**Background**

Growers with small orchards and large gardens carry crates, sacks and tools by wheelbarrow and mow between the rows with a second machine. They want one battery crawler on tracks, steered by a remote control, that carries loads and mows.

**Goals**

- Carry 200 kg on slopes up to 20°.
- Offer a load platform of at least 900 x 450 mm, railed on all four sides. Each rail moves out at least 100 mm without tools, for bulky loads.
- Mow a strip at least 320 mm wide. The cutting height is set from the remote, from 60 mm or lower to 120 mm or higher.
- Reach at least 0.8 m/s loaded on level ground.
- 48 V supply; 2,800 W rated motor power in all.
- One person takes the battery out for charging without tools, with no pull above 150 N. The pack weighs at most 15 kg.
- A bystander can stop the machine from either end. It also stops and holds if power or radio is lost, and the blade then halts within 2 s.

**Constraints**

- With the rails in: at most 1,350 mm long, 800 mm wide for garden gates, and 1,050 mm high for low branches.
- At most 185 kg, for a car trailer.
- At least 75 mm clear under hard parts between the tracks when not mowing.
- Used in rain, wet clippings and dust.
- 300 machines a year, at a works cost of at most €2,800 each.
- The maker is a farm-machinery works that machines, cuts, forms, welds and paints metal. Foundries, forges, plastics and rubber moulders, extruders, press shops, electronics assemblers and drive dealers are within reach.

**Design reasoning**

**What the slope and the turn ask**

1. **Load cases.** I budget 145 kg for the machine, so it weighs 345 kg loaded: 345 x 9.81 = 3,384 N.
   - A 20° slope pulls with 3,384 x sin 20° = 1,157 N. The sprocket drives the track's cords at a radius of 113.8 mm, so each side needs 1,157 / 2 x 0.1138 = 66 N m.
   - Turning on the spot is worse. With friction of 0.8, 664 mm of track on the ground and a 650 mm gauge, it takes 0.8 x 3,384 x 0.664 / 4 / 0.65 x 0.1138 = 79 N m. Rolling drag adds about 19 N m.
   - So I need about 100 N m continuous a side, 106 N m if the machine weighs 172 kg, and more for a turn on a slope.

**One machine inside a gate's width**

2. **The mower hangs between the tracks.** Put ahead of them, a 400 mm deck would bring the length to about 1,450 mm, over the limit. Between the tracks there is room for a 360 mm blade. The load platform lies above everything, and the battery stands at the rear.

3. **Right-angle drives, high at the rear.** A motor and its brake are 190 mm long. Laid across the chassis, they would fill nearly all of its 207 mm half width, with no room for a reducer or the battery. I lay them lengthwise behind right-angle reducers, and the 190 mm wide pack stands between these.
   - A 1,000 W motor gives 3.2 N m at 3,000 rpm; 3.2 x 40 x 0.9 = 115 N m. I rate each side at 110 N m, with 180 N m peak; the reducer allows 130 and 195.
   - The sprocket turns at 75 rpm: 0.89 m/s.
   - Two 1,000 W motors leave 800 W for the blade.

4. **A bearing close to the sprocket.** The sprocket's middle is 118 mm outside the reducer's face. A peak pull of 180 / 0.1138 = 1,582 N there would put 187 N m on the reducer's bearings. A 6205 in a boss sits 34.5 mm from the sprocket's middle. The boss's spigot centres the reducer on that bearing. The floor's front lip rises at both ends to brace the 3 mm side plates. The sprocket's middle stands 115 mm outside its plate, so the peak pull bends that with 1,582 x 0.115 = 182 N m, half as much again as at 75 mm. Two upright ribs, 5 x 35 mm, therefore flank each drive plate on the outside. If they alone took it, the stress would be 182,000 / 2 / 1,021 = 89 MPa. The track's pretension comes on top; it must be set and added before release.

**Tracks without springs**

5. **Rigid track frames.** Three wheels a side run on fixed axles in a folded 4 mm channel. Sprung wheels would add arms and pivots; at 0.9 m/s the cost aim rules them out. A 40 mm square tube joins the two channels, so that the tracks' load doesn't bend the side plates. Each track's middle lies 325 mm out, about as far as a garden gate allows. At 285 mm the loaded machine would tip sideways at 23° instead of 26°.

6. **Screw tensioners.** Two threaded studs push each idler forward. With its bolts out, the idler rolls back 45 mm and frees about 86 mm of track, enough to lift the guide lugs over the rims.

**A blade that stays level**

7. **Parallel arms, not one hinge.** The deck travels 86 mm. Hinged at the rear pivot, 216 mm behind the blade, it would tilt by about 22°. Two pairs of 140 mm arms keep it level. They pass through the horizontal, where a parallelogram can fold the wrong way, so tie rods on upright horns hold them parallel.
   - The deck, about 15 kg, needs 15 x 9.81 x 0.14 = 21 N m. Two 750 N actuators on 112 mm give 168 N m. The reserve is for packed clippings and stumps.
   - Slots at the front pins let a hump lift the deck's nose without loading the actuators.

8. **A closed housing.** The baffle and a 12 mm rod ring along the wall's lower edge reach 17 mm below the blade. The clippings fall out underneath.

**Getting the battery out from under the load**

9. **The platform tips forward.** To leave its cradle the pack must rise 77 mm. Its lid is then at 657 mm, but the rack's long tubes start at 633 mm, so it can't come out sideways. A taller rack would raise the load on a slope. The rack therefore turns on two front pins and is held by two rear toggle latches. I estimate it at 29.5 kg: 29.5 x 9.81 x 475 / 1,062 = 129 N at the rear rail. Loaded, it would take about 1 kN, so it is no tipper.

10. **Tube frame and sliding rails.** Four 26.9 x 2 mm bars carry the load. With 500 N spread over each, the stress is 500 x 474 / 8 / 907 = 33 MPa. If a narrow load rests on the middles of two bars, it is 1,000 x 474 / 4 / 907 = 131 MPa, against a yield of 235 MPa. The gaps between the bars are up to 203 mm wide, and growers carry loose tools too, so a welded mesh of 3 mm wire covers them. It weighs 1.5 kg and has a 96 mm square hand hole over each of the end rails' four knobs. The rails' stems slide in sleeves, are clamped by star knobs, and are stopped by pins with over 100 mm still inside.

**Stopping and staying dry**

11. **Brakes that close without current.** Each traction motor has a 2.5 N m brake. Together they hold 2 x 2.5 x 40 / 0.1138 = 1,757 N, against 1,157 N on the slope. A stop button in each end of the rack cuts the contactor and all brake current. Above 10° the control holds the speed to 0.3 m/s.

12. **Cables.** Board, fuse, contactor and converter sit in an IP66 box under the hood. Three potted controllers lie under the battery. Each kind of sealed plug fits only its own socket. The blade motor's leads hang in a slack loop behind the deck; the stop buttons' lead runs inside the rack's tubes. A clamp takes the pull off the battery's leads.

**How it is made at 300 a year**

- Chassis, deck, levers and covers: mostly laser-cut steel, folded where needed. Press tools wouldn't pay at this volume. The welded parts are S235, powder coated after welding.
- Rack: sawn square tube and draw-bent round tube, with one bend radius of 54 mm throughout.
- Wheels and sprockets: sand-cast iron, with 2° of draft. Windows and teeth come from the mould, and only running faces and hubs are machined. The sprockets are ductile iron, for their teeth.
- Drive shafts, wheel axles and blade hub: turned C45.
- Blade: 450 HB wear plate with ground edges.
- Skirt, flap and battery pads: die-cut rubber.
- Bought: tracks, motors, reducers, actuators, battery, latches, bearings, wire mesh, controllers and box.

**Assembly and service**

1. Weld and coat the chassis, rack, levers and deck.
2. Bolt in the rear and middle wheels and put the idlers in loose; fit gearmotors, bearing bosses and shafts. Tighten the reducer screws only with the shaft in, then key on the sprockets.
3. Put on the tracks with the idlers rolled back; bolt and tension them.
4. Hang the deck from below, then fit the tie rods.
5. Fit cradle, controllers, tray, control box and hood, then the actuators.
6. Lower in the battery and lock it with two knobs.
7. Pin on the rack with its rails.

With the pack out, the controllers and the drive shafts' end bolts are reached through the cradle.

**Check against the brief**

- 200 kg at 20°: met for climbing and holding. A turn on the slope needs about 66 + 98 x cos 20° = 158 N m, or 170 N m if the machine weighs 172 kg, against a peak of 180 N m: to be tested. Standing stability is thin: a load 300 mm high centres 887 mm up, and its weight line moves 323 mm, just past the rear wheel at 322 mm. The machine's own low weight helps: if its 145 kg centre 350 mm up, the whole centres (145 x 350 + 200 x 887) / 345 = 661 mm up, and its line moves 241 mm. Across the slope that is still thin, though each track's middle lies 325 mm out: the machine tips at 26°, so a 70 mm bump under the upper track can roll it. With the tracks 40 mm further in, a 33 mm bump would do. This stays open: the gate leaves no room for wider tracks, so the load must sit lower, or the buyer must say whether loads may cross such slopes at all. That answer isn't in yet. A full brake stop downhill is to be tested, and the 0.3 m/s must come down as far as that asks.
- Platform: met, 1,027 x 501 mm. The wire mesh keeps loose tools from falling between the bars, but it ends at the platform's edge. Between that and the rails a gap stays open, 48 mm at the sides and 60 mm at the ends, and wider by their travel with the rails out; the rails' own openings are 135 mm high. Tools that could slip through these, the mesh's 22 x 47 mm openings or the four hand holes need a crate, or they can slide off on a slope and fall on the tracks. Finer mesh on the platform and the rails, and covers over the gaps and hand holes, would cure that; they aren't in the model, and the buyer hasn't yet said whether a crate will do. Rails: met, 130 mm at the sides and 200 mm at the ends.
- Mowing: met, 360 mm wide, 54 to 140 mm high. The strip is narrower than the machine, so passes must overlap. Receiver, board and actuators are there to set the height from the remote, but the hand transmitter and the control's software aren't in the model yet and must be settled before release.
- Speed: met, 0.89 m/s. Supply and power: met, 48 V and 2,800 W.
- Battery: met for 13 kg and no tools; lifting it takes 128 N. Tipping the rack takes 129 N at the rear rail. The open rack centres about 520 mm ahead of its pins and is lifted at 1,050 mm, so swinging it back up takes 29.5 x 9.81 x 520 / 1,050 = 143 N. Both pulls, and those on the latch handles and the battery's plug, are to be tested against 150 N. At full power 1,440 Wh lasts about half an hour.
- Stops: met, a button in each end 653 mm up; brakes close without current. Stopping on lost radio is to be tested.
- Blade stop: the bar alone takes 0.0058 x 314 / 2.5 = 0.7 s; with rotor and hub, to be tested against 2 s.
- Size: met, 1,201 x 792 x 926 mm.
- Mass: to be weighed. The budget is 145 kg, but the heavy rack, its mesh and the wide track frames with the ribs may bring it to about 172 kg, of the 185 kg allowed.
- Ground clearance: met, 84 mm under the tension blocks.
- Rain and dust: to be tested.
- Cost: not costed. Laser-cut parts without press tools, rigid wheels and catalogue drives serve it, but quotes and working times must be added up against €2,800 before release.
- Other trade-offs: a rough ride without springs, and about 100 W of heat in each reducer at full load.

design.py (build123d, millimetres) builds the pieces and their assembly, and ends with product, the parts list, where each made piece names the folder of its shop programs. Its other words: bodies: what moves as one, the first standing still; joins: how the copies of a body hold; joints: a tree, each at 0 in the pose drawn; stops: copies that meet at the end of a range; loops: pins that close a linkage; couples: gears, screws, belts and cables; followers: pushed along until they touch; cables: drawn only; order: each copy with the way it comes from, and how far; show: about six seconds of the product at work; carries: the load of its use; yearly: how many are made in a year; spec: the ratings, loads, sizes and flows of such a product; drives: what moves each axis; tools: tool points with their payload. Part 1 of 4:

FILE: design.py
"""Tracked remote-controlled mower and transporter: X forward, Y across, Z up."""

import functools
import math

from build123d import *


SIDES = (-1, 1)
SIDE_NAMES = ("right", "left")
ON_FLOOR = (Align.CENTER, Align.CENTER, Align.MIN)
HANGING = (Align.CENTER, Align.CENTER, Align.MAX)
UP, DOWN, AHEAD, BACK = (0, 0, 1), (0, 0, -1), (1, 0, 0), (-1, 0, 0)
CLEAR = {4: 4.5, 5: 5.5, 6: 6.6, 8: 9, 10: 11, 12: 13}
CLINCH = {4: (5.4, 7.9, 2), 5: (6.4, 8.7, 2), 6: (8.7, 11, 4)}  # self-clinching nuts: hole, body, height
SLIP_IN = 0.4  # what an axle lacks of the room between two cheeks

# ---- Chassis
PLATE = 3
HALF_L = 495
HALF_W = 210
INNER_W = HALF_W - PLATE
LOW_Z, TOP_Z = 144, 368
STEP_X, STEP_Z = 353, 250
FLANGE = 40
NOSE_NOTCH = (10, 9)  # behind the tip plates, for the front posts to swing through
FLOOR_T, FLOOR_FRONT, FLOOR_LIP = 2, -115, 38
BRACE_TOP, BRACE_FOOT, BRACE_R, BRACE_COPE = 35, 110, 20, 6  # the ends of the floor's lip rise to the top flanges; welded on their front faces, as the reducers lie close behind
FLOOR_Z = LOW_Z + FLOOR_T
DRAINS = [(x, y) for x in (-460, -180) for y in (-170, 170)]
BRIDGE_X, BRIDGE_W, BRIDGE_Z, BRIDGE_LIP, BRIDGE_T = 140, 98, 310, 25, 2

# ---- Track frames
GAUGE_Y = 325
BEAM_T, BEAM_W = 4, 88
BEAM_LOW, BEAM_TOP = 58, 156
BEAM_REAR, BEAM_FRONT = -316, 352
WEB_END, WEB_RELIEF = 305, 2  # the web ends where the track's lugs pass it with the idler rolled back
WHEEL_SLOT = 48
IDLER_ROLL = 45  # without its bolts the idler rolls back this far and frees 86 of track, for the lugs to pass over the rims
AXLE_Z, REAR_X, IDLER_X = 106, -322, 342
MID_X, MID_Z = 18, 90
WHEELS = [(REAR_X, AXLE_Z), (MID_X, MID_Z), (IDLER_X, AXLE_Z)]
TENSION_SLOT, TENSION_BACK = 32, 19
TIE_X, TIE_Z, TIE_L = -92, 118, 2 * GAUGE_Y - BEAM_W
SHELF_FROM, SHELF_TO = -172, 330
SHELF_W = GAUGE_Y - BEAM_W / 2 - HALF_W
GUSSET_T = 5
TALL_GUSSETS, TALL_GUSSET = (-61, 100), (140, 122)
LOW_GUSSETS, LOW_GUSSET = (-168, 215), (112, 90)
DRIVE_RIBS, DRIVE_RIB = (-250, -122), (35, 212)  # beside the drive plate, between the side plate and the track
LUG_X, LUG_W, LUG_L, LUG_H = 275, 36, 30, 27
BLOCK_T, BLOCK_BACK, BLOCK_FRONT, BLOCK_W, BLOCK_H = 4, 28, 20, 44, 26
STUD_OUT, STUD_L = 15, 80

# ---- Wheels: two 6204 bearings on a fixed axle
END_WHEEL_R, MID_WHEEL_R = 84, 68
RIM_T, WEB_T, RIM_CHAMFER = 7, 5, 1.5
RIM_W = 42  # runs on 9.5 of rubber each side of the track's windows
SPOKES, WHEEL_WINDOW_R, WHEEL_WINDOW_W, WHEEL_WINDOW_ARC = 3, 54, 30, 34
WINDOW_TURNS = {REAR_X: 125, IDLER_X: 85}
HUB_D, HUB_L = 62, 60
DRAFT = 2
WHEEL_BEARING = (20, 47, 14, 28.6)
BEARING_GAP = 20
AXLE_L = BEAM_W - 2 * BEAM_T - SLIP_IN
SPACER_D = 26
SPACER_L = (AXLE_L - BEARING_GAP) / 2 - WHEEL_BEARING[2]
CLIP_D, CLIP_T, CLIP_GROOVE = 49.5, 1.75, 1.85  # DIN 472, 47 mm bore
AXLE_THREAD = 24
SEAT = 0.01

# ---- Sprockets and tracks
DRIVE_X, DRIVE_Z = -180, 304
TEETH, TOOTH_PHASE = 11, 4
ROOT_R, TIP_R = 105, 122
TOOTH_ROOT, TOOTH_TIP, TOOTH_T = 29, 16, 16
SPROCKET_RIM_W, SPROCKET_RIM_R, SPROCKET_WEB = 28, 90, 8
SPROCKET_HUB_D, SPROCKET_HUB_L = 50, 40
WINDOW_PHASE = 22
TRACK_W, LINKS = 130, 32
BELT_T, TREAD_H, CORD_DEPTH = 13, 9, 8.8
GUIDE_H, GUIDE_W = 30, 14
GUIDE_Y = (RIM_W + GUIDE_W) / 2 + 1.5
SHOULDER_H, SHOULDER_W, EDGE_RIBS, EDGE_RIB_PITCH = 3, 26, 3, 4

# ---- Traction drive
SHAFT_D, SHAFT_PLAY = 25, 0.02
KEY_W, KEY_H, KEY_DEPTH = 8, 7, 4  # DIN 6885 A for a 25 mm shaft
LONG_KEY, SHORT_KEY = 70, 32
DRIVE_BEARING = (25, 52, 15, 33.6)
COLLAR_D, COLLAR_L = 32, 7
BOSS_D, BOSS_BODY, PILOT_DEPTH = 62, 66, 5  # its spigot stands in the reducer's 62 H7 pilot
BOSS_BORE = DRIVE_BEARING[1] + 0.02  # H7, without a shoulder: the reducer alone holds the shaft endways
BOSS_START = INNER_W - PILOT_DEPTH + 1
BOSS_END = GAUGE_Y - SPROCKET_HUB_L / 2 - COLLAR_L
DRIVE_PLATE_T = 6
DRIVE_SCREWS = [(x, s * z) for x, z in ((40, 36), (-22, 47), (-50, 38)) for s in SIDES]
REDUCER_W, INPUT_DROP, LAYSHAFT_DROP, REDUCER_NECK = 94, 50, 12, 80
REDUCER_Y = INNER_W - REDUCER_W / 2
HELICAL_RATIO, HYPOID_RATIO = 2, 20
SHAFT_START = INNER_W - REDUCER_W + 1
SEAT_L, SHAFT_THREAD, SPROCKET_WASHER_T = 35, 34, 6
SPROCKET_SEAT = GAUGE_Y - SPROCKET_HUB_L / 2
SHAFT_END = SPROCKET_SEAT + SEAT_L + SHAFT_THREAD - SHAFT_START
KEY_WAY = tuple(Vector(AHEAD).rotate(Axis.Y, -TOOTH_PHASE))
END_WASHER_T = 4
MOTOR_SQUARE, MOTOR_L, MOTOR_FLANGE, BRAKE_L = 86, 150, 10, 40  # NEMA 34 face
MOTOR_SCREWS = [(a * 34.8, b * 34.8) for a in SIDES for b in SIDES]
MOTOR_X, MOTOR_Z = DRIVE_X - REDUCER_NECK, DRIVE_Z - INPUT_DROP
PHASE_D, HALL_D = 11, 5  # cables of 3 x 6 and 5 x 0.25 mm2
MOTOR_LEADS, GLAND_REACH, BRAKE_R, BRAKE_SOCKET = {"phase": (66, PHASE_D), "hall": (46, HALL_D)}, 46, 40, 28

# ---- Deck lift: a parallelogram
LIFT_Z, CRANK_X, LINK_X = 289, 380, 42
LEVER_T, LEVER_Y = 6, 161
EYE_X, ACTUATOR_Z, ACTUATOR_Y = 426, 401, 186
ARM_L, ARM_ANGLE = 140, 10
ARM_DX, ARM_DZ = -ARM_L * math.cos(math.radians(ARM_ANGLE)), ARM_L * math.sin(math.radians(ARM_ANGLE))
LINK_T, TIE_ROD_W, HORN_L = 5, 30, 58  # the tie rods work on horns that stand upright while the arms pass through level
HORN = tuple(Vector(EYE_X - CRANK_X, ACTUATOR_Z - LIFT_Z).normalized() * HORN_L)[:2]
DECK_FLOAT = 12  # degrees of slot about the rear pins; the deck's top meets the cranks at 8 in a low cut, with its nose 80 up, and at 2 when raised
LIFT_AXLE_D, LIFT_TUBE_D, LIFT_TUBE_BORE, LIFT_TUBE_L = 20, 28, 22, 410
LIFT_AXLE_L = 2 * INNER_W - SLIP_IN
BUSH_D, BUSH_L, BUSH_FLANGE = 23, 20, 1.5
PIN_D, PIN_PLAY = 12, 0.3
STROKE, LIFT_SWING = 75, 36.3
TAIL_X, BRACKET_X, BRACKET_L, SPARE_HOLE = 110, 102, 54, 25
BRACKET_H, BRACKET_W = 50, 39
TAIL_TUBE, TAIL_BEHIND, TAIL_BOLT = 30, 14, 13
CASE_X, CASE_L, BARREL_L, CAP_L, ROD_D = 169, 28, 130, 8, 20
CASE_SEAMS, BARREL_COLLAR = (7, 19), 11
ACTUATOR_MOTOR_Y, ACTUATOR_LEAD = 37, (51, 16)
ROD_BUSH_L = ACTUATOR_Y + ROD_D / 2 + 0.5 - LEVER_Y - LEVER_T / 2
DECK_BUSH_L, TAIL_SLEEVE_L = LINK_T + 1.5, BRACKET_W - 2 * PLATE - 0.2
TIE_ROD_Y, HANGER_Y = (LEVER_Y + s * (LEVER_T + DECK_BUSH_L) / 2 for s in SIDES)  # on opposite faces of the levers, so that the floating deck passes the tie rods

# ---- Mowing deck
DECK_Z, DECK_LOW, DECK_NOSE = 250, 129, 455
DECK_HALF, DECK_REAR, DECK_CORNER, WALL_T = 193, 55, 100, 2
SKID_D, SKID_CORNER = 12, 24
BAFFLE_H = DECK_Z - PLATE - DECK_LOW + SKID_D / 2  # ends 17 under the blade
FLAP_W, FLAP_TOP, FLAP_LOW, FLAP_SCREW_Z, FLAP_SCREW_Y = 380, 190, 95, 175, (-165, -55, 55, 165)
SKIRT_T, SKIRT_TOP, SKIRT_LOW, SKIRT_REAR = 5, 229, 125, 250
SKIRT_SCREW_Z, SKIRT_SIDE_SCREWS, SKIRT_FRONT_SCREWS = 214, (268, 335), (-65, 0, 65)
BLADE_X, BLADE_Z, BLADE_L, BLADE_W, BLADE_T, BLADE_EDGE, BLADE_BEVEL = 258, 140, 360, 50, 4, 90, 30
BLADE_SCREWS = 26
BLADE_HUB_L, BLADE_HUB_FLANGE, BLADE_HUB_NECK, SPINDLE_D = 36, 10, 42, 30
DECK_MOTOR_D, DECK_MOTOR_H, DECK_MOTOR_SUNK, DECK_MOTOR_PCD, DECK_MOTOR_FLANGE = 126, 58, 62, 150, 12  # its lower bearing is 50 over the blade
DECK_LEAD_Y, DECK_LEAD_Z, DECK_LEAD_BOX, DECK_CLAMP_X = 96, 25, 36, 75

# ---- Rack
POST, TUBE_WALL, HOOP_WALL, POST_X = 40, 2, 1.5, 475
TIP_PLAY, TIP_SLEEVE_PROUD = 1, 4.5  # the play at each end of a pivot sleeve, and the room for its weld on the post's inner side
POST_Y = HALF_W - POST / 2 - TIP_PLAY
RACK_Z = 673
POST_L = RACK_Z - POST - TOP_Z
TIP_Z, TIP_TAIL, TIP_TOP, TIP_SLEEVE_D = 405, 28, 22, 16
TIP_PIN_D, TIP_PIN_L, TIP_CLIP_AT, TIP_CLIP_D = 10, 65, 60.5, 2.5  # clevis pin ISO 2341 B
TIP_SLEEVE_L = POST + TIP_SLEEVE_PROUD
CHEEK_Y = HALF_W - TIP_SLEEVE_L - 2 * TIP_PLAY
TIP_PLATE_T, TIP_BOLTS, TIP_BOLT_Z = 5, (434, 478), 349
PIPE_D, SLEEVE_D, PIPE_R = 26.9, 32, 54
SLEEVE_Z = RACK_Z + SLEEVE_D / 2
RING_Z = SLEEVE_Z + (SLEEVE_D + PIPE_D) / 2
RING_X, RING_Y = 500, 237
BED_BARS = (-270, -90, 90, 270)
MESH_D, MESH_PITCH, MESH_HALF = 3, (50, 25), (500, 225)  # wire, and the pitch and the outermost wires along X and Y
HAND_HOLE_AT, HAND_HOLE, MESH_CORNER = (400, 175), 96, 20  # over the end rails' knobs, cut close to whole wires
COPE_SHORT = 5
SIDE_SLEEVE_X, SIDE_SLEEVE_END, SIDE_KNOB_Y = 182, 245, 222
END_SLEEVE_Y, END_SLEEVE_FROM, END_SLEEVE_TO, END_KNOB_X, END_SPARE_X = 122, 242, 506, 405, 440
SIDE_HOOP_L, END_HOOP_L, HOOP_H = 990, 510, 162
SIDE_HOOP_Y, SIDE_HOOP_Z, SIDE_STEM_ANGLE, SIDE_STEM_FROM = 312, 746, 55, 1
END_HOOP_X, END_HOOP_Z, END_STEM_ANGLE, END_HOOP_LEAN = 587, 751, 45, 4
END_STEM_FROM = SIDE_SLEEVE_X + SLEEVE_D / 2
RAIL_TRAVEL = {"Side": 130, "End": 200}  # over 100 of each stem stays in its sleeve
RAIL_STOP_IN, RAIL_SLOT, RAIL_PIN_D, RAIL_PIN_L = 16, 8, 6, 35  # a spring pin through each stem runs in a slot under the sleeve
FRONT_RAIL = Vector(END_HOOP_X - POST_X, END_HOOP_Z - TIP_Z) + Vector(0, HOOP_H).rotate(Axis.Z, END_HOOP_LEAN)
TIP_RANGE = math.degrees(math.acos((PIPE_D / 2 - TIP_Z) / FRONT_RAIL.length) - math.atan2(FRONT_RAIL.X, FRONT_RAIL.Y))  # the open rack stands on the ground, on its front rail
KNOB_D, KNOB_H, KNOB_STUD, WELD_NUT_H = 36, 15, 32, 6.5
END_KNOB_RISE, KNOB_TURNS = 5, 8

# ---- Toggle latches
LATCH_Y, LATCH_Z, LATCH_OUT = 178, 348, 25
LATCH_PIN, HOOK_L = (-8, -48), 113.9  # the U-bolt's nuts set its pull; shut, the handle lies 4 degrees past centre
LATCH_OPEN, LATCH_REACH, HOOK_IN, HOOK_OPEN = 120, 40, 22, 140
LATCH_SCREWS = [(s * 18, z) for z in (305, 350) for s in SIDES]
CATCH_Z, CATCH_SEAT, CATCH_SCREWS = 408, 6.3, (393, 424)
CATCH_SPACER_D, CATCH_SPACER_L = 10, POST - 2 * TUBE_WALL - 0.2

# ---- Battery, tray and hood
BATTERY_X, BATTERY_L, BATTERY_W, BATTERY_CORNER = -260, 264, 190, 27
BATTERY_Z, LID_Z, LID_BAND, LID_H = 280, 526, 30, 54
PLUG_Z, PLUG_X, PLUG_PINS = 568, -100, (-26, -14)
ISOLATOR_Y, ISOLATOR_Z, STRAP_RIVETS = 20, 494, 56
LID_PANEL, LID_RIBS, CHARGE_CAP = 102, (-88, -82, -76), (108, 24)
KEY_RIB_X, KEY_RIB = -85, (8, 5, 50)  # on the pack's left side: it goes in one way round only
LOCK_Y, LOCK_Z, LOCK_DEPTH, LOCK_TURNS = 55, 310, 12, 18  # a knob screws into a socket in each end of the pack
CELLS, GUARD_BOARD = (216, 150, 206), (150, 80, 14)
LID_SCREWS, LID_SCREW_Z = [(a * 119, b * 55) for a in SIDES for b in SIDES], 14
PAD, PAD_T, PAD_CORNER, PAD_Y = (200, 18), 5, 4, 85
CRADLE_T, CRADLE_TOP, CRADLE_WINDOW, LEG_FOOT = 2, 340, (206, 150, 15), 30
FLARE_L, FLARE_ANGLE = 20, 30  # leads the pack in from 10 aside
CRADLE_L, CRADLE_W = BATTERY_L + 2, BATTERY_W + 2 + 2 * CRADLE_T
LEG_SCREW_IN, LEG_SCREW_Y = 17, 78
LEG_WINDOW, LEG_WINDOW_Z = (150, 84, 12), 81
CLAMP_Y, CLAMP_Z, CLAMP_T, CLAMP_RISE, CLAMP_LEADS = -20, 314, 24, 16, (-12, 12)
TRAY_T, TRAY_FROM, TRAY_TO, TRAY_HALF, TRAY_TOP, TRAY_RIM = 1.5, -50, 185, 120, 364, 146
TRAY_Z = BRIDGE_Z + TRAY_T
TRAY_SCREWS = [(x, s * 108) for x in (113, 168) for s in SIDES]
TRAY_WINDOW_X, TRAY_WINDOW = 52, (64, 160, 12)
HOOD_T, HOOD_REAR, HOOD_KNEE, HOOD_Z, HOOD_SLOPE, HOOD_NOSE = 1.2, -55, 165, 411, 9, 178
HOOD_SCREWS = [(x, s * 136) for x in (55, 150) for s in SIDES]

# ---- Electrics
PLUGS = {"phase": (13, 26), "supply": (20, 12), "hall": (12, 12), "signal": (9, 9), "aerial": (7, 7)}  # each size fits its own socket only
SOCKET_H, PLUG_H, POLE_Y = 8, 20, 4
PLUG_GRIP = 0.04  # the seal on a plug's nose is this much larger than its socket
CONTROLLER = (120, 60, 40)
CONTROLLER_EARS = [(a * 65, b * 20) for a in SIDES for b in SIDES]
CONTROLLER_SOCKETS = {"phase": (42, 0), "hall": (20, 0), "signal": (2, 0), "supply": (-30, 0)}
CONTROLLERS = [Pos(BATTERY_X + 66 * k, 0, FLOOR_Z) * Rot(0, 0, turn) for k, turn in ((-1, -90), (0, 90), (1, 90))]  # right, left, blade
EAR_T, POST_D, POST_H = 4, 6, 10
BOX_X, BOX_L, BOX_H, BOX_LID_H, BOX_WALL, BOX_FLOOR, BOX_CORNER = 67, 200, 70, 20, 4, 3, 18
BOX_SCREWS = [(BOX_X + a * 93, b * 93) for a in SIDES for b in SIDES]
BOX_EARS = [(BOX_X + a * 73, b * 108) for a in SIDES for b in SIDES]
GASKET_W, GASKET_H, GASKET_GROOVE = 2.5, 2, 1.5  # squeezed by 25 %
PANEL_T, PANEL_FROM, PANEL_BOSS = 1.5, 4, 7
PANEL_Z = TRAY_Z + BOX_FLOOR + PANEL_BOSS
PANEL_SCREWS = [(BOX_X + a * 35, b * 67) for a in SIDES for b in SIDES]
UNIT_Z = PANEL_Z + PANEL_T
BUS_Y, BUS_STUDS, BUS_EARS = -33, (-27, -9, 9, 27), [(0, -41), (0, 41)]  # M6 studs 18 apart, for lugs 12 wide
BUS_BARS = [Pos(x, BUS_Y, UNIT_Z) for x in (47, 17)]  # plus, minus
FUSE_AT, FUSE_STUDS, FUSE_EARS = Pos(100, -82, UNIT_Z), (-15, 15), [(-31, 0), (31, 0)]
CONTACTOR_AT, CONTACTOR_EARS = Pos(88, -26, UNIT_Z), [(0, -29), (0, 29)]
CONVERTER_AT, CONVERTER_EARS = Pos(137, -26, UNIT_Z), [(0, -29), (0, 29)]
RECEIVER_AT, RECEIVER_EARS = Pos(135, 23, UNIT_Z), [(-20, 0), (20, 0)]
BOARD_L, BOARD_W, BOARD_T, STANDOFF_L = 100, 80, 1.6, 8
BOARD_AT = Pos(58, 54, PANEL_Z + STANDOFF_L)
BOARD_HOLES = [(a * 45, b * 35) for a in SIDES for b in SIDES]
SOCKETS = {"supply": (26, -33), "coil": (6, -33), "right drive": (-14, -33), "left drive": (-42, -21), "right brake": (-42, -7), "left brake": (-42, 4), "stop": (-42, 19),
           "blade": (42, -21), "receiver": (42, -6), "right lift": (42, 8), "left lift": (42, 23), "blade brake": (-22, 33)}
# Where each cable passes the box's floor (x, y, diameter) or its front wall (y, diameter)
FLOOR_GLAND_X, FLOOR_GLAND, GLAND_ROWS, GLAND_LIP = -13, (24, 154, 6), (-19, -7), 3
FLOOR_WAYS = {"battery plus": (GLAND_ROWS[0], -70, 8), "battery minus": (GLAND_ROWS[0], -59, 8),
              **{f"{name} {pole}": (x, BUS_Y + y + s * POLE_Y, 6) for name, y in zip(("right drive", "left drive", "blade"), BUS_STUDS[1:]) for pole, x, s in zip(("plus", "minus"), GLAND_ROWS, SIDES)},
              "right drive": (GLAND_ROWS[0], 16, 4), "blade": (GLAND_ROWS[1], 25, 4), "left drive": (GLAND_ROWS[0], 33, 4),
              "right brake": (GLAND_ROWS[0], 47, 4), "left brake": (GLAND_ROWS[0], 58, 4), "aerial": (GLAND_ROWS[1], 68, 3)}
FRONT_GLAND_Y, FRONT_GLAND_Z, FRONT_GLAND = 53, 358, (44, 14, 5)
FRONT_WAYS = {"right lift": (38, 5), "stop": (48, 5), "blade brake": (58, 4), "left lift": (68, 5)}
STOP_Z, STOP_HOLE, STOP_ACCESS, STOP_DEPTH = RACK_Z - POST / 2, 22.3, 30, 34  # a 22 mm panel button in the middle of each end of the rack
TUBE_WAY, POST_WAY, POST_WAY_Z = 20, 12, 450  # the buttons' lead runs inside the rack's tubes
AERIAL_X, AERIAL_Y, AERIAL_H = -215, 187, 260


def at(point, axis, x=None):
    """A place whose Z runs along axis."""
    return Plane(origin=point, z_dir=axis, x_dir=x or (UP if abs(axis[0]) > 0.9 else AHEAD)).location


def out(side):
    return (0, side, 0)


def spots(place, points, z=0):
    """Where the points of a placed unit lie in the machine."""
    return [tuple((place * Pos(x, y, z)).position) for x, y in points]


def folded(plane, points, t, radius=None):
    """The section of folded sheet along its middle line; the inner radius is one thickness."""
    with BuildSketch(plane) as section:
        with BuildLine():
            FilletPolyline(*points, radius=(radius or t) + t / 2)
        trace(line_width=t)
    return section.sketch


def turned(points):
    """A half section, as (radius, z), to revolve about Z."""
    with BuildSketch(Plane.XZ) as section:
        with BuildLine():
            Polyline(*points, close=True)
        make_face()
    return section.sketch


def shaft_section(steps, lead=0.5):
    """The half section of a shaft of (diameter, length) steps from z = 0, with chamfered ends."""
    points, z = [], 0
    for d, length in steps:
        points += [(d / 2, z), (d / 2, z + length)]
        z += length
    first, last = points[0][0], points[-1][0]
    return turned([(0, 0), (first - lead, 0), (first, lead), *points[1:-1], (last, z - lead), (last - lead, z), (0, z)])


def ring_section(bore, d, length, lead=0.4):
    a, b = bore / 2, d / 2
    return turned([(a + lead, 0), (b - lead, 0), (b, lead), (b, length - lead), (b - lead, length), (a + lead, length), (a, length - lead), (a, lead)])


def rounded_outline(plane, points, radius):
    with BuildSketch(plane) as outline:
        with BuildLine():
            FilletPolyline(*points, radius=radius, close=True)
        make_face()
    return outline.sketch


def lever_outline(hub, tip, hub_r, tip_r):
    """A lever in the XY plane between two round ends."""
    a, b = Vector(hub), Vector(tip)
    way = (b - a).normalized()
    turn = math.degrees(math.acos((hub_r - tip_r) / (b - a).length))
    left, right = way.rotate(Axis.Z, turn), way.rotate(Axis.Z, -turn)
    with BuildSketch() as outline:
        with BuildLine():
            Line(a + left * hub_r, b + left * tip_r)
            ThreePointArc(b + left * tip_r, b + way * tip_r, b + right * tip_r)
            Line(b + right * tip_r, a + right * hub_r)
            ThreePointArc(a + right * hub_r, a - way * hub_r, a + left * hub_r)
        make_face()
    return outline.sketch


# ======================================================================== chassis

def make_side_plate():
    """The right side; its outer face is y = 0, and its top flange folds inward."""
    with BuildPart() as plate:
        extrude(folded(Plane.YZ, [(PLATE / 2, LOW_Z), (PLATE / 2, TOP_Z - PLATE / 2), (FLANGE, TOP_Z - PLATE / 2)], PLATE), HALF_L, both=True)
        with BuildSketch(Plane.XZ):
            with Locations((STEP_X, STEP_Z)):
                RectangleRounded(200, 200, PLATE, align=(Align.MIN, Align.MAX))
            with Locations((DRIVE_X, DRIVE_Z)):
                Circle(BOSS_D / 2 + 0.25)
                with Locations(*DRIVE_SCREWS):
                    Circle(CLEAR[8] / 2)
            with Locations((CRANK_X, LIFT_Z), (LINK_X, LIFT_Z), *[(x, TIP_BOLT_Z) for x in TIP_BOLTS]):
                Circle(CLEAR[12] / 2)
        extrude(amount=-PLATE, mode=Mode.SUBTRACT)
        with Locations((HALF_L, 0, TOP_Z)):
            Box(NOSE_NOTCH[0], FLANGE, NOSE_NOTCH[1], align=(Align.MAX, Align.MIN, Align.MAX), mode=Mode.SUBTRACT)
    return plate.part


def make_left_side_plate():
    with BuildPart() as plate:
        add(make_side_plate())
        mirror(about=Plane.XZ, mode=Mode.REPLACE)
    return plate.part


def end_plate(low, high, flange_half, holes):
    """A cross plate with its outer face at x = 0; its top flange fits between those of the side plates."""
    with BuildPart() as plate:
        extrude(folded(Plane.XZ, [(PLATE / 2, low), (PLATE / 2, TOP_Z - PLATE / 2), (FLANGE, TOP_Z - PLATE / 2)], PLATE), flange_half, both=True)
        with BuildSketch(Plane.YZ):
            with Locations((0, low)):
                Rectangle(2 * INNER_W, high - low, align=(Align.CENTER, Align.MIN))
        extrude(amount=PLATE)
        for y, z in holes:
            with Locations(at((0, y, z), BACK)):
                Hole(CLEAR[5] / 2, PLATE)
    return plate.part


def make_rear_plate():
    return end_plate(LOW_Z, TOP_Z - 2 * PLATE, HALF_W - FLANGE, [(s * LATCH_Y + y, z) for s in SIDES for y, z in LATCH_SCREWS])


def make_nose_plate():
    return end_plate(STEP_Z, TOP_Z - NOSE_NOTCH[1], CHEEK_Y, [])


LEG_SCREWS = [(BATTERY_X + a * (CRADLE_L / 2 - LEG_SCREW_IN), b * LEG_SCREW_Y) for a in SIDES for b in SIDES]
FLOOR_NUTS = [p[:2] for place in CONTROLLERS for p in spots(place, CONTROLLER_EARS)]
PANEL_NUTS = [p[:2] for place, ears in [(BUS_BARS[0], BUS_EARS), (BUS_BARS[1], BUS_EARS), (FUSE_AT, FUSE_EARS), (CONTACTOR_AT, CONTACTOR_EARS),
                                        (CONVERTER_AT, CONVERTER_EARS), (RECEIVER_AT, RECEIVER_EARS)] for p in spots(place, ears)]
STANDOFFS = [p[:2] for p in spots(BOARD_AT, BOARD_HOLES)]


def make_floor():
    """Closes the drive bay from below. Its lip keeps clippings out, and rises at each end to brace the side plate against the pull of the track on the sprocket."""
    lip, sill, top = FLOOR_FRONT - FLOOR_T / 2, FLOOR_T + FLOOR_LIP, TOP_Z - PLATE - LOW_Z
    with BuildPart() as floor:
        extrude(folded(Plane.XZ, [(PLATE - HALF_L, FLOOR_T / 2), (lip, FLOOR_T / 2), (lip, top)], FLOOR_T), INNER_W, both=True)
        with BuildSketch(Plane.YZ.offset(FLOOR_FRONT)) as opening:
            Polygon((BRACE_FOOT - INNER_W, sill), (INNER_W - BRACE_FOOT, sill), (INNER_W - BRACE_TOP, top), (BRACE_TOP - INNER_W, top), align=None)
            fillet(opening.vertices().group_by(Axis.Y)[0], BRACE_R)
            with Locations(*[(s * INNER_W, top) for s in SIDES]):
                Circle(BRACE_COPE)
        extrude(amount=-FLOOR_T, mode=Mode.SUBTRACT)
        with BuildSketch():
            with Locations(*DRAINS):
                Circle(5)
            with Locations(*LEG_SCREWS):
                Circle(CLEAR[6] / 2)
            with Locations(*FLOOR_NUTS):
                Circle(CLINCH[4][0] / 2)
        extrude(amount=FLOOR_T, mode=Mode.SUBTRACT)
    return floor.part


def make_bridge():
    """A channel between the side plates that carries the tray; the clinch nuts under the tray dip into it."""
    half = (BRIDGE_W - BRIDGE_T) / 2
    with BuildPart() as bridge:
        extrude(folded(Plane.XZ, [(-half, -BRIDGE_LIP), (-half, -BRIDGE_T / 2), (half, -BRIDGE_T / 2), (half, -BRIDGE_LIP)], BRIDGE_T), INNER_W, both=True)
        with BuildSketch():
            with Locations(*[(x - BRIDGE_X, y) for x, y in TRAY_SCREWS]):
                Circle(CLINCH[6][0] / 2)
            with Locations(*[(x - BRIDGE_X, y) for x, y in BOX_EARS if abs(x - BRIDGE_X) < half]):
                Circle(6)
            with Locations(*[(0, s * 163) for s in SIDES]):
                RectangleRounded(70, 60, 12)
        extrude(amount=-BRIDGE_T, mode=Mode.SUBTRACT)
    return bridge.part


def make_track_beam():
    """An upturned channel with round-ended legs; the wheels rise through slots in its web."""
    leg, knee = (BEAM_W - BEAM_T) / 2, BEAM_TOP - 2 * BEAM_T
    length, middle = BEAM_FRONT - BEAM_REAR, (BEAM_FRONT + BEAM_REAR) / 2
    with BuildPart() as beam:
        web = BEAM_TOP - BEAM_T / 2
        extrude(folded(Plane.YZ.offset(BEAM_REAR), [(-leg, BEAM_LOW), (-leg, web), (leg, web), (leg, BEAM_LOW)], BEAM_T), WEB_END - BEAM_REAR)
        with BuildSketch(*[Plane.XZ.offset(s * leg) for s in SIDES]):
            with Locations((middle, (knee + BEAM_LOW) / 2)):
                SlotCenterToCenter(length, knee - BEAM_LOW)
            with Locations((BEAM_FRONT, BEAM_TOP)):
                Rectangle(BEAM_FRONT - WEB_END - WEB_RELIEF, BEAM_TOP - AXLE_Z, align=(Align.MAX, Align.MAX))
        extrude(amount=BEAM_T / 2, both=True)
        with BuildSketch(Plane.XZ):
            with Locations(*WHEELS[:2]):
                Circle(CLEAR[12] / 2)
            with Locations(WHEELS[2]):
                SlotCenterToCenter(2 * TENSION_SLOT - 1, CLEAR[12])
        extrude(amount=BEAM_W, both=True, mode=Mode.SUBTRACT)
        with BuildSketch(Plane.XY.offset(BEAM_TOP)):
            for x, long in ((REAR_X, 156), (MID_X, 70), (IDLER_X, 150 + 2 * IDLER_ROLL)):
                with Locations((x, 0)):
                    RectangleRounded(long, WHEEL_SLOT, BEAM_T)
        extrude(amount=-BEAM_T, mode=Mode.SUBTRACT)
    return beam.part


def make_track_tie():
    """Joins the two beams, so that the load on the tracks doesn't bend the side plates."""
    return square_tube(POST, TIE_L)


def make_tie_stub():
    """Carries the tie on, inside the beam, to its outer leg."""
    return square_tube(POST, BEAM_W - 2 * BEAM_T)


def make_shelf():
    with BuildPart() as shelf:
        Box(SHELF_TO - SHELF_FROM, SHELF_W, BEAM_T, align=ON_FLOOR)
    return shelf.part


def gusset(reach, height):
    """X runs out from the side plate, Y up from the shelf; the foot steps up onto the beam."""
    step = 2 * BEAM_T
    with BuildPart() as rib:
        with BuildSketch():
            Polygon((0, 0), (SHELF_W, 0), (SHELF_W, step), (reach, step), (reach, step + 5), (5, height), (0, height), align=None)
        extrude(amount=GUSSET_T / 2, both=True)
    return rib.part


def make_tall_gusset():
    return gusset(*TALL_GUSSET)


def make_low_gusset():
    return gusset(*LOW_GUSSET)


def make_drive_rib():
    """Braces the side plate against the pull of the track on the sprocket; X runs out from the plate, Y up."""
    wide, high = DRIVE_RIB
    with BuildPart() as rib:
        with BuildSketch():
            Polygon((0, 0), (wide, 0), (wide, high - 20), (wide - 20, high), (0, high), align=None)
        extrude(amount=GUSSET_T / 2, both=True)
    return rib.part


def make_tension_lug():
    """Stands on the beam's leg at z = 0; the nuts bear on its face x = 0."""
    half = (LUG_W - PLATE) / 2
    with BuildPart() as lug:
        extrude(folded(Plane.XY, [(-LUG_L, -half), (-PLATE / 2, -half), (-PLATE / 2, half), (-LUG_L, half)], PLATE), LUG_H)
        with BuildSketch(Plane.XZ):
            Polygon((-LUG_L, 12), (-14, LUG_H), (-LUG_L, LUG_H), align=None)
        extrude(amount=LUG_W, both=True, mode=Mode.SUBTRACT)
        with Locations(at((0, 0, STUD_OUT), AHEAD)):
            Hole(CLEAR[10] / 2, PLATE)
    return lug.part


def make_tension_block():
    """An angle under the idler's bolt; the stud is welded to its upright leg."""
    heel = BLOCK_T / 2 - BLOCK_BACK
    with BuildPart() as block:
        extrude(folded(Plane.XZ, [(BLOCK_FRONT, BLOCK_T / 2), (heel, BLOCK_T / 2), (heel, BLOCK_H)], BLOCK_T), BLOCK_W / 2, both=True)
        Cylinder(CLEAR[12] / 2, 4 * BLOCK_T, mode=Mode.SUBTRACT)
    return block.part


def make_actuator_bracket():
    half = (BRACKET_W - PLATE) / 2
    with BuildPart() as bracket:
        extrude(folded(Plane.YZ, [(-half, BRACKET_H), (-half, PLATE / 2), (half, PLATE / 2), (half, BRACKET_H)], PLATE), BRACKET_L / 2, both=True)
        fillet(bracket.edges().filter_by(Axis.Y).group_by(Axis.Z)[-1], 8)
        with BuildSketch(Plane.XZ):
            with Locations(*[(TAIL_X - BRACKET_X - back, ACTUATOR_Z - TOP_Z) for back in (0, SPARE_HOLE)]):
                Circle(4.2)
        extrude(amount=BRACKET_W, both=True, mode=Mode.SUBTRACT)
    return bracket.part


# ======================================================================== running gear

def cast_disc(hub_r, hub_l, web, rim_in, rim_r, rim_w, crown):
    """The half section of a cast wheel, drafted from its middle plane; crown is the draft on its tread."""
    slope = math.tan(math.radians(DRAFT))
    upper = [(hub_r - slope * hub_l / 2, hub_l / 2), (hub_r, web / 2), (rim_in, web / 2), (rim_in + slope * rim_w / 2, rim_w / 2), (rim_r - crown * slope * rim_w / 2, rim_w / 2)]
    with BuildSketch(Plane.XZ) as section:
        with BuildLine():
            Polyline((0, hub_l / 2), *upper, *([(rim_r, 0)] if crown else []), *[(r, -z) for r, z in upper[::-1]], (0, -hub_l / 2), close=True)
        make_face()
        fillet([v for v in section.vertices() if abs(abs(v.Y) - web / 2) < 0.01], 4)
        fillet([v for v in section.vertices() if abs(abs(v.Y) - rim_w / 2) < 0.01 and rim_in < v.X < rim_in + 2], 2)
        edges = [v for v in section.vertices() if abs(abs(v.Y) - rim_w / 2) < 0.01 and v.X > rim_r - 2]
        if crown:
            fillet(edges, 2)
        else:
            chamfer(edges, RIM_CHAMFER)
    return section.sketch


def window_outline(inner, outer, spread, corner):
    """A window between spokes, on the X axis: an arc outside, a rounded apex inside."""
    a = math.radians(spread)
    ends = [(outer * math.cos(a), s * outer * math.sin(a)) for s in SIDES]
    with BuildSketch() as window:
        with BuildLine():
            ThreePointArc(ends[0], (outer, 0), ends[1])
            Polyline(ends[1], (inner, 0), ends[0])
        make_face()
        fillet(window.vertices().sort_by(Axis.X)[0], corner[0])
        fillet(window.vertices().group_by(Axis.X)[-1], corner[1])
    return window.sketch


def wheel_casting(radius, windows, stock=0):
    with BuildPart() as casting:
        revolve(cast_disc(HUB_D / 2, HUB_L + 2 * stock, WEB_T, radius - RIM_T, radius + stock, RIM_W, bool(stock)), Axis.Z)
        if windows:
            with BuildSketch():
                with BuildLine(mode=Mode.PRIVATE):
                    middle = CenterArc((0, 0), WHEEL_WINDOW_R, -WHEEL_WINDOW_ARC / 2, WHEEL_WINDOW_ARC)
                SlotArc(middle, WHEEL_WINDOW_W)
            window = extrude(amount=WEB_T / 2 + 1, both=True, taper=-DRAFT, mode=Mode.PRIVATE)
            with PolarLocations(0, windows):
                add(window, mode=Mode.SUBTRACT)
    return casting.part


def wheel(radius, windows):
    """One bore takes both bearings, between a shoulder and a circlip."""
    seat, end, face = (WHEEL_BEARING[1] - SEAT) / 2, BEARING_GAP / 2 + WHEEL_BEARING[2], HUB_L / 2
    with BuildPart() as part:
        add(wheel_casting(radius, windows))
        revolve(turned([(0, -face), (seat - 3, -face), (seat - 3, -end), (seat, -end), (seat, end), (CLIP_D / 2, end), (CLIP_D / 2, end + CLIP_GROOVE),
                        (seat, end + CLIP_GROOVE), (seat, face - 1), (seat + 1, face), (0, face)]), Axis.Z, mode=Mode.SUBTRACT)
    return part.part


def make_end_wheel():
    return wheel(END_WHEEL_R, SPOKES)


def make_middle_wheel():
    return wheel(MID_WHEEL_R, 0)


def make_axle():
    d, _, width, _ = WHEEL_BEARING
    with BuildPart() as axle:
        revolve(shaft_section([(d - 0.1, SPACER_L), (d + SEAT, width), (SPACER_D, BEARING_GAP), (d + SEAT, width), (d - 0.1, SPACER_L)]), Axis.Z)
        with Locations(at((0, 0, AXLE_L), UP), at((0, 0, 0), DOWN)):
            Cylinder(6, AXLE_THREAD, align=HANGING, mode=Mode.SUBTRACT)  # M12
            Cylinder(5.1, AXLE_THREAD + 5, align=HANGING, mode=Mode.SUBTRACT)
    return axle.part


def make_axle_spacer():
    with BuildPart() as spacer:
        revolve(ring_section(WHEEL_BEARING[0] + 0.2, SPACER_D, SPACER_L), Axis.Z)
    return spacer.part


def sprocket_casting(stock=0):
    with BuildPart() as casting:
        revolve(cast_disc(SPROCKET_HUB_D / 2, SPROCKET_HUB_L + 2 * stock, SPROCKET_WEB, SPROCKET_RIM_R, ROOT_R, SPROCKET_RIM_W, True), Axis.Z)
        with BuildSketch() as tooth:
            Polygon((ROOT_R - 6, -TOOTH_ROOT / 2 - 2), (TIP_R, -TOOTH_TIP / 2), (TIP_R, TOOTH_TIP / 2), (ROOT_R - 6, TOOTH_ROOT / 2 + 2), align=None)
            fillet(tooth.vertices().group_by(Axis.X)[-1], 4)
        one = extrude(amount=TOOTH_T / 2, both=True, taper=DRAFT, mode=Mode.PRIVATE)
        with PolarLocations(0, TEETH):
            add(one)
        window = extrude(window_outline(27, 79, 37, (26, 11)), SPROCKET_WEB / 2 + 1, both=True, taper=-DRAFT, mode=Mode.PRIVATE)
        with PolarLocations(0, 4, start_angle=WINDOW_PHASE):
            add(window, mode=Mode.SUBTRACT)
    return casting.part


def make_sprocket():
    with BuildPart() as sprocket:
        add(sprocket_casting())
        face, bore = SPROCKET_HUB_L / 2, SHAFT_D / 2
        revolve(turned([(0, -face), (bore + 0.8, -face), (bore, 0.8 - face), (bore, face - 0.8), (bore + 0.8, face), (0, face)]), Axis.Z, mode=Mode.SUBTRACT)
        Box(KEYWAY_TOP, KEY_W, SPROCKET_HUB_L, align=(Align.MIN, Align.CENTER, Align.CENTER), mode=Mode.SUBTRACT)
    return sprocket.part


KEYWAY_TOP = SHAFT_D / 2 + 3.3


def track_line(offset):
    """The loop round idler, sprocket and rear wheel, offset outward from the track's running face, in the XY plane."""
    circles = [(Vector(IDLER_X, AXLE_Z), END_WHEEL_R), (Vector(DRIVE_X, DRIVE_Z), ROOT_R), (Vector(REAR_X, AXLE_Z), END_WHEEL_R)]
    normals = []
    for (a, ra), (b, rb) in zip(circles, circles[1:] + circles[:1]):
        normals.append((b - a).normalized().rotate(Axis.Z, -math.degrees(math.acos((ra - rb) / (b - a).length))))
    with BuildLine() as loop:
        for k in (1, 2, 0):
            (centre, r), (after, next_r), come, go = circles[k], circles[(k + 1) % 3], normals[k - 1], normals[k]
            ThreePointArc(*[centre + n * (r + offset) for n in (come, (come + go).normalized(), go)])
            Line(centre + go * (r + offset), after + go * (next_r + offset))
    return loop.wire(), normals[0]


def make_track():
    """Rubber on steel cords: a window for each sprocket tooth, with a low block each side of it, and between the windows a tread bar, two guide lugs and ribs on the edges."""
    cords, first = track_line(CORD_DEPTH)
    tooth = math.radians(TOOTH_PHASE + 3 * 360 / TEETH)
    start = cords.param_at_point(Vector(DRIVE_X, DRIVE_Z) + Vector(math.cos(tooth), math.sin(tooth)) * (ROOT_R + CORD_DEPTH))

    def stations(shift):
        along = [(start + (k + shift) / LINKS) % 1 for k in range(LINKS)]
        return [Plane(origin=cords @ u, x_dir=cords % u, z_dir=(cords % u).cross(Vector(UP))).location for u in along]

    back = BELT_T - CORD_DEPTH
    with BuildPart() as link:
        for z, long, wide in ((back - 4, 38, TRACK_W - 1), (back + TREAD_H + 1, 18, TRACK_W - 36)):
            with BuildSketch(Plane.XY.offset(z)):
                Rectangle(long, wide)
        loft()
        for s in SIDES:
            for z, long, wide in ((2 - CORD_DEPTH, 31, GUIDE_W), (-CORD_DEPTH - GUIDE_H, 7, GUIDE_W - 6)):
                with BuildSketch(Plane.XY.offset(z)):
                    with Locations((0, s * GUIDE_Y)):
                        Rectangle(long, wide)
            loft()
        with Locations((0, 0, back - BELT_T / 2)):
            with GridLocations(EDGE_RIB_PITCH, 0, EDGE_RIBS, 1):
                Box(EDGE_RIB_PITCH / 2, TRACK_W + 2, BELT_T - 3)
    with BuildPart() as shoulder:
        for z, long, wide in ((back - 2, 24, SHOULDER_W), (back + SHOULDER_H, 14, SHOULDER_W - 4)):
            with BuildSketch(Plane.XY.offset(z)):
                Rectangle(long, wide)
        loft()
    with BuildPart() as track:
        extrude(Face(track_line(BELT_T)[0], [track_line(0)[0]]), TRACK_W / 2, both=True)
        with Locations(*stations(0)):
            Box(TOOTH_ROOT + 3, TOOTH_T + 4, 3 * BELT_T, mode=Mode.SUBTRACT)
            with GridLocations(0, TRACK_W - SHOULDER_W - 4, 1, 2):
                add(shoulder.part)
        with Locations(*stations(0.5)):
            add(link.part)
        extrude(Face(track_line(BELT_T + TREAD_H)[0]), TRACK_W, both=True, mode=Mode.INTERSECT)
    return track.part


# ======================================================================== traction drive

KEYS = [(REDUCER_Y, LONG_KEY), (SPROCKET_SEAT + SEAT_L / 2, SHORT_KEY)]


def make_drive_shaft():
    """From its inner end: the reducer's seat, the bearing's, a collar, the sprocket's seat and an M16 thread."""
    d, width = SHAFT_D - SHAFT_PLAY, DRIVE_BEARING[2]
    with BuildPart() as shaft:
        revolve(shaft_section([(d, BOSS_END - width - SHAFT_START), (SHAFT_D + SEAT, width), (COLLAR_D, COLLAR_L), (d, SEAT_L), (13, 4), (16, SHAFT_THREAD - 4)], 1), Axis.Z)
        with BuildSketch(Plane.YZ.offset(SHAFT_D / 2 - KEY_DEPTH)):
            for y, length in KEYS:
                with Locations((0, y - SHAFT_START)):
                    SlotOverall(length, KEY_W, rotation=90)
        extrude(amount=KEY_H, mode=Mode.SUBTRACT)
        Cylinder(4, 20, align=ON_FLOOR, mode=Mode.SUBTRACT)  # M8
        Cylinder(3.4, 24, align=ON_FLOOR, mode=Mode.SUBTRACT)
    return shaft.part


def make_drive_spacer():
    with BuildPart() as spacer:
        revolve(ring_section(SHAFT_D + 0.2, COLLAR_D, BOSS_END - DRIVE_BEARING[2] - INNER_W), Axis.Z)
    return spacer.part


def make_end_washer():
    with BuildPart() as washer:
        Cylinder(17, END_WASHER_T, align=ON_FLOOR)
        Hole(CLEAR[8] / 2)
    return washer.part


def make_sprocket_washer():
    """Thick, because it bridges the sprocket's bore."""
    with BuildPart() as washer:
        Cylinder(16, SPROCKET_WASHER_T, align=ON_FLOOR)
        Hole(8.25)
    return washer.part


def make_drive_plate():
    with BuildPart() as plate:
        with BuildSketch():
            with Locations((-6, 0)):
                RectangleRounded(116, 114, 24)
            Circle(BOSS_D / 2 + 0.15, mode=Mode.SUBTRACT)
            with Locations(*DRIVE_SCREWS):
                Circle(CLEAR[8] / 2, mode=Mode.SUBTRACT)
        extrude(amount=DRIVE_PLATE_T)
    return plate.part


BOSS_L, BOSS_SPIGOT = BOSS_END - BOSS_START, HALF_W + DRIVE_PLATE_T - BOSS_START


def make_bearing_boss():
    """Welded with its shoulder on the drive plate; its spigot passes the side plate and centres the reducer on the bearing."""
    r, body, bore = BOSS_D / 2, BOSS_BODY / 2, BOSS_BORE / 2
    with BuildPart() as boss:
        revolve(turned([(bore + 0.8, 0), (r - 0.5, 0), (r, 0.5), (r, BOSS_SPIGOT), (body, BOSS_SPIGOT), (body, BOSS_L - 1), (body - 1, BOSS_L),
                        (bore + 0.8, BOSS_L), (bore, BOSS_L - 0.8), (bore, 0.8)]), Axis.Z)
    return boss.part


INPUT_PLANE, LAYSHAFT_PLANE = (Plane(origin=(-REDUCER_NECK, 0, -drop), z_dir=AHEAD, x_dir=UP) for drop in (INPUT_DROP, LAYSHAFT_DROP))
LAYSHAFT, LAYSHAFT_FROM = [(12, 7), (50, 10), (20, 6), (18, 19)], 12  # journal, helical wheel, journal, hypoid pinion


def make_reducer_case():
    """Size 50 helical-hypoid reducer: output along Y, motor flange toward -X, a pilot recess in each side."""
    with BuildPart() as case:
        extrude(rounded_outline(Plane.XZ, [(-60, 56), (60, 56), (60, -86), (-60, -86)], 8), REDUCER_W / 2, both=True)
        with Locations(*[(12 * k, 0, z) for k in range(-4, 5) for z in (56, -86)]):
            Box(6, 60, 10, mode=Mode.SUBTRACT)
        with Locations(LAYSHAFT_PLANE.offset(10)):
            Cylinder(29, 14, align=ON_FLOOR)
        with Locations(INPUT_PLANE):
            Cylinder(28, 24, align=ON_FLOOR)
            Box(MOTOR_SQUARE, MOTOR_SQUARE, 10, align=ON_FLOOR)
            Cylinder(36.55, 3, align=ON_FLOOR, mode=Mode.SUBTRACT)
            Cylinder(10, 4, align=ON_FLOOR, mode=Mode.SUBTRACT)
            with Locations((0, 0, 3.9)):
                Cylinder(12.55, 40.2, align=ON_FLOOR, mode=Mode.SUBTRACT)
            with Locations(*MOTOR_SCREWS):
                Cylinder(3, 10, align=ON_FLOOR, mode=Mode.SUBTRACT)
        z = LAYSHAFT_FROM
        for (d, length), play in zip(LAYSHAFT, (0.05, 1.5, 0.05, 1)):
            with Locations(LAYSHAFT_PLANE.offset(z - 0.1)):
                Cylinder(d / 2 + play, length + 0.2, align=ON_FLOOR, mode=Mode.SUBTRACT)
            z += length
        Cylinder(45, 44, rotation=(90, 0, 0), mode=Mode.SUBTRACT)
        Cylinder(20.05, REDUCER_W, rotation=(90, 0, 0), mode=Mode.SUBTRACT)
        with Locations(*[at((0, s * REDUCER_W / 2, 0), out(s)) for s in SIDES]):
            Hole(BOSS_D / 2 + 0.015, PILOT_DEPTH)
        with Locations(*[at((x, s * REDUCER_W / 2, z), out(s)) for s in SIDES for x, z in DRIVE_SCREWS]):
            Hole(4, 18)
    return case.part


def make_reducer_wheel():
    """The hollow output, with the hypoid ring gear and a collar that bear on the case endways."""
    with BuildPart() as gear:
        Cylinder(20, REDUCER_W)
        with Locations((0, 0, 21.9)):
            Cylinder(43, 12.4, align=HANGING)
        with Locations((0, 0, -21.9)):
            Cylinder(24, 4, align=ON_FLOOR)
        Hole(SHAFT_D / 2)
        Box(KEYWAY_TOP, KEY_W, REDUCER_W, align=(Align.MIN, Align.CENTER, Align.CENTER), mode=Mode.SUBTRACT)
    return gear.part


def make_reducer_layshaft():
    with BuildPart() as shaft:
        revolve(shaft_section(LAYSHAFT), Axis.Z)
    return shaft.part


def make_reducer_pinion():
    """Z runs in from the motor flange; the bore takes the motor's keyed 14 mm shaft."""
    with BuildPart() as pinion:
        revolve(turned([(7, 4), (12.5, 4), (12.5, 44), (0, 44), (0, 36), (7, 36)]), Axis.Z)
        Box(9.3, 5, 36, align=(Align.MIN, Align.CENTER, Align.MIN), mode=Mode.SUBTRACT)
    return pinion.part

def make_motor_stator():
    """The flange is z = 0, the shaft points along +Z, and the leads leave toward -X."""
    with BuildPart() as stator:
        with BuildSketch():
            RectangleRounded(MOTOR_SQUARE, MOTOR_SQUARE, 5)
            with Locations(*MOTOR_SCREWS):
                Circle(CLEAR[6] / 2, mode=Mode.SUBTRACT)
        extrude(amount=-MOTOR_FLANGE)
        with BuildSketch(Plane.XY.offset(-MOTOR_FLANGE)):
            Circle(38)
            with PolarLocations(39, 20):
                Rectangle(6, 3)
        extrude(amount=MOTOR_FLANGE - MOTOR_L)
        Cylinder(36.5, 2, align=ON_FLOOR)
        for z, d in MOTOR_LEADS.values():
            with Locations(at((-GLAND_REACH, 0, -z), BACK)):
                Cylinder(d / 2 + 3, 12, align=HANGING)
        with Locations((0, 0, -14)):
            Cylinder(21, MOTOR_L - 28, align=HANGING, mode=Mode.SUBTRACT)
        Cylinder(7.55, 3 * MOTOR_L, mode=Mode.SUBTRACT)
    return stator.part


def make_motor_rotor():
    with BuildPart() as rotor:
        revolve(turned([(0, 34), (6.99, 34), (6.99, 3), (7.5, 3), (7.5, -15), (20.5, -15), (20.5, 24 - MOTOR_L), (7.5, 24 - MOTOR_L), (7.5, -MOTOR_L - 16), (0, -MOTOR_L - 16)]), Axis.Z)
        with Locations((6.5, 0, 20)):
            Box(5, 5, 22)
    return rotor.part


def make_hall_board():
    with BuildPart() as board:
        Cylinder(20, 1.6, align=ON_FLOOR)
        Hole(9)
        with PolarLocations(15, 3):
            Box(3, 4, 6, align=ON_FLOOR)
    return board.part


BRAKE_OUTLET = at((-BRAKE_R, 0, -BRAKE_SOCKET), BACK)


def make_brake_magnet():
    with BuildPart() as brake:
        revolve(turned([(35, 0), (BRAKE_R, 0), (BRAKE_R, -BRAKE_L + 2), (BRAKE_R - 2, -BRAKE_L), (0, -BRAKE_L), (0, -18), (14, -18), (14, -9), (35, -9)]), Axis.Z)
        with Locations(BRAKE_OUTLET):
            add(socket_collar("signal"))
    return brake.part


def make_brake_disc():
    with BuildPart() as disc:
        revolve(turned([(7.5, -0.2), (33, -0.2), (33, -8.8), (12, -8.8), (12, -15), (7.5, -15)]), Axis.Z)
    return disc.part


# ======================================================================== deck lift

def make_lift_axle():
    with BuildPart() as axle:
        revolve(shaft_section([(LIFT_AXLE_D, LIFT_AXLE_L)]), Axis.Z)
        with Locations(at((0, 0, LIFT_AXLE_L), UP), at((0, 0, 0), DOWN)):
            Cylinder(6, AXLE_THREAD + 2, align=HANGING, mode=Mode.SUBTRACT)  # M12
            Cylinder(5.1, AXLE_THREAD + 7, align=HANGING, mode=Mode.SUBTRACT)
    return axle.part


def make_lift_tube():
    r, bore, seat, half = LIFT_TUBE_D / 2, LIFT_TUBE_BORE / 2, (BUSH_D - 0.04) / 2, LIFT_TUBE_L / 2
    end = [(bore, half - BUSH_L - 2), (seat, half - BUSH_L - 2), (seat, half - 0.5), (seat + 0.5, half), (r, half)]
    with BuildPart() as tube:
        revolve(turned(end + [(x, -z) for x, z in end[::-1]]), Axis.Z)
    return tube.part


def make_lift_bush():
    with BuildPart() as bush:
        Cylinder(BUSH_D / 2, BUSH_L, align=HANGING)
        Cylinder(15, BUSH_FLANGE, align=ON_FLOOR)
        Hole(LIFT_AXLE_D / 2 + 0.05)
    return bush.part


def make_link_arm():
    """An arm for the deck, and a horn for the tie rod."""
    with BuildPart() as arm:
        with BuildSketch():
            add(lever_outline((0, 0), (ARM_DX, ARM_DZ), 22, 14))
            add(lever_outline((0, 0), HORN, 22, 12))
            Circle(LIFT_TUBE_D / 2 + 0.15, mode=Mode.SUBTRACT)
            with Locations((ARM_DX, ARM_DZ), HORN):
                Circle(4.2, mode=Mode.SUBTRACT)
        extrude(amount=LEVER_T / 2, both=True)
    return arm.part


def make_bell_crank():
    """The link arm with its horn carried on up to the actuator's rod."""
    eye = (EYE_X - CRANK_X, ACTUATOR_Z - LIFT_Z)
    with BuildPart() as crank:
        add(make_link_arm())
        with BuildSketch():
            add(lever_outline((0, 0), eye, 22, 18))
            Circle(LIFT_TUBE_D / 2 + 0.15, mode=Mode.SUBTRACT)
            with Locations(eye, HORN):
                Circle(4.2, mode=Mode.SUBTRACT)
        extrude(amount=LEVER_T / 2, both=True)
    return crank.part


def make_tie_rod():
    """Keeps the rear link parallel to the crank, also where the deck's pins and the pivots come into line."""
    span = CRANK_X - LINK_X
    with BuildPart() as rod:
        with BuildSketch():
            with Locations((span / 2, 0)):
                SlotCenterToCenter(span, TIE_ROD_W)
            with Locations((0, 0), (span, 0)):
                Circle((PIN_D + PIN_PLAY) / 2, mode=Mode.SUBTRACT)
        extrude(amount=LINK_T / 2, both=True)
    return rod.part


def make_deck_bush():
    """Clamped to an arm or a horn; the hanger or the tie rod turns on it."""
    with BuildPart() as bush:
        revolve(ring_section(8.2, PIN_D, DECK_BUSH_L, 0.3), Axis.Z)
    return bush.part


def make_rod_bush():
    """Clamped to the bell crank; the rod's eye turns on its thinner end."""
    collar = ROD_BUSH_L - ROD_D - 1
    with BuildPart() as bush:
        revolve(shaft_section([(18, collar), (PIN_D, ROD_BUSH_L - collar)], 0.3), Axis.Z)
        Hole(4.1)
    return bush.part


def square_tube(size, length):
    with BuildPart() as tube:
        with BuildSketch():
            RectangleRounded(size, size, 2 * TUBE_WALL)
            RectangleRounded(size - 2 * TUBE_WALL, size - 2 * TUBE_WALL, TUBE_WALL, mode=Mode.SUBTRACT)
        extrude(amount=length)
    return tube.part


TAIL_L = CASE_X - TAIL_X + TAIL_BEHIND


def make_tail_link():
    """Slides over the actuator's tail and lengthens it to the bracket."""
    with BuildPart() as link:
        add(square_tube(TAIL_TUBE, TAIL_L))
        with Locations(at((0, 0, TAIL_BEHIND), out(1))):
            Hole((PIN_D + PIN_PLAY) / 2)
        with Locations(at((0, 0, TAIL_L - TAIL_BOLT), AHEAD)):
            Hole(3.1)
    return link.part


def make_tail_sleeve():
    """Clamped between the bracket's cheeks; the tail link swings on it."""
    with BuildPart() as sleeve:
        revolve(ring_section(8.2, PIN_D, TAIL_SLEEVE_L, 0.3), Axis.Z)
    return sleeve.part


def make_actuator_case():
    """Z runs along the rod from the gear case's back; the motor lies toward +Y."""
    with BuildPart() as case:
        with BuildSketch():
            with Locations((0, ACTUATOR_MOTOR_Y / 2)):
                RectangleRounded(42, ACTUATOR_MOTOR_Y + 38, 6)
        extrude(amount=CASE_L)
        fillet(case.edges().group_by(Axis.Z)[0], 3)
        with BuildSketch(*[Plane.XY.offset(z) for z in CASE_SEAMS]):
            Rectangle(60, 140)
            with Locations((0, ACTUATOR_MOTOR_Y / 2)):
                RectangleRounded(41, ACTUATOR_MOTOR_Y + 37, 5.5, mode=Mode.SUBTRACT)
        extrude(amount=0.8, mode=Mode.SUBTRACT)
        with BuildSketch(Plane.XY.offset(CASE_L)) as barrel:
            Rectangle(36, 32)
            chamfer(barrel.vertices(), 5)
            Circle(ROD_D / 2 + 0.05, mode=Mode.SUBTRACT)
        extrude(amount=BARREL_L)
        with BuildSketch(Plane.XY.offset(CASE_L)) as collar:
            Rectangle(39, 35)
            chamfer(collar.vertices(), 5)
            Circle(ROD_D / 2 + 0.05, mode=Mode.SUBTRACT)
        extrude(amount=BARREL_COLLAR)
        with Locations((0, 0, CASE_L + BARREL_L)):
            Hole(13, CAP_L)
        with Locations((0, ACTUATOR_MOTOR_Y, CASE_L)):
            Cylinder(18, 84, align=ON_FLOOR)
        with BuildSketch():
            RectangleRounded(TAIL_TUBE - 2 * TUBE_WALL - 0.4, TAIL_TUBE - 2 * TUBE_WALL - 0.4, 3)
        extrude(amount=-2 * TAIL_BOLT)
        with Locations(at((0, 0, -TAIL_BOLT), AHEAD)):
            Hole(3.05, TAIL_TUBE)
    return case.part


def make_actuator_cap():
    with BuildPart() as cap:
        with BuildSketch() as face:
            Rectangle(37, 33)
            chamfer(face.vertices(), 5)
        extrude(amount=CAP_L)
        Cylinder(13, CAP_L, align=HANGING)
        Hole(ROD_D / 2 + 0.05)
    return cap.part


def make_actuator_rod():
    """The eye is the origin; the rod runs back along -Z."""
    with BuildPart() as rod:
        Cylinder(ROD_D / 2, EYE_X - CASE_X - CASE_L - STROKE, align=HANGING)
        Cylinder(11.5, ROD_D, rotation=(90, 0, 0))
        Cylinder(PIN_D / 2 + 0.05, 2 * ROD_D, rotation=(90, 0, 0), mode=Mode.SUBTRACT)
    return rod.part


# ======================================================================== mowing deck, about the blade's axis

NOSE = DECK_NOSE - BLADE_X
DECK_MOTOR_SCREWS = [(p.position.X, p.position.Y) for p in PolarLocations(DECK_MOTOR_PCD / 2, 4, 45)]
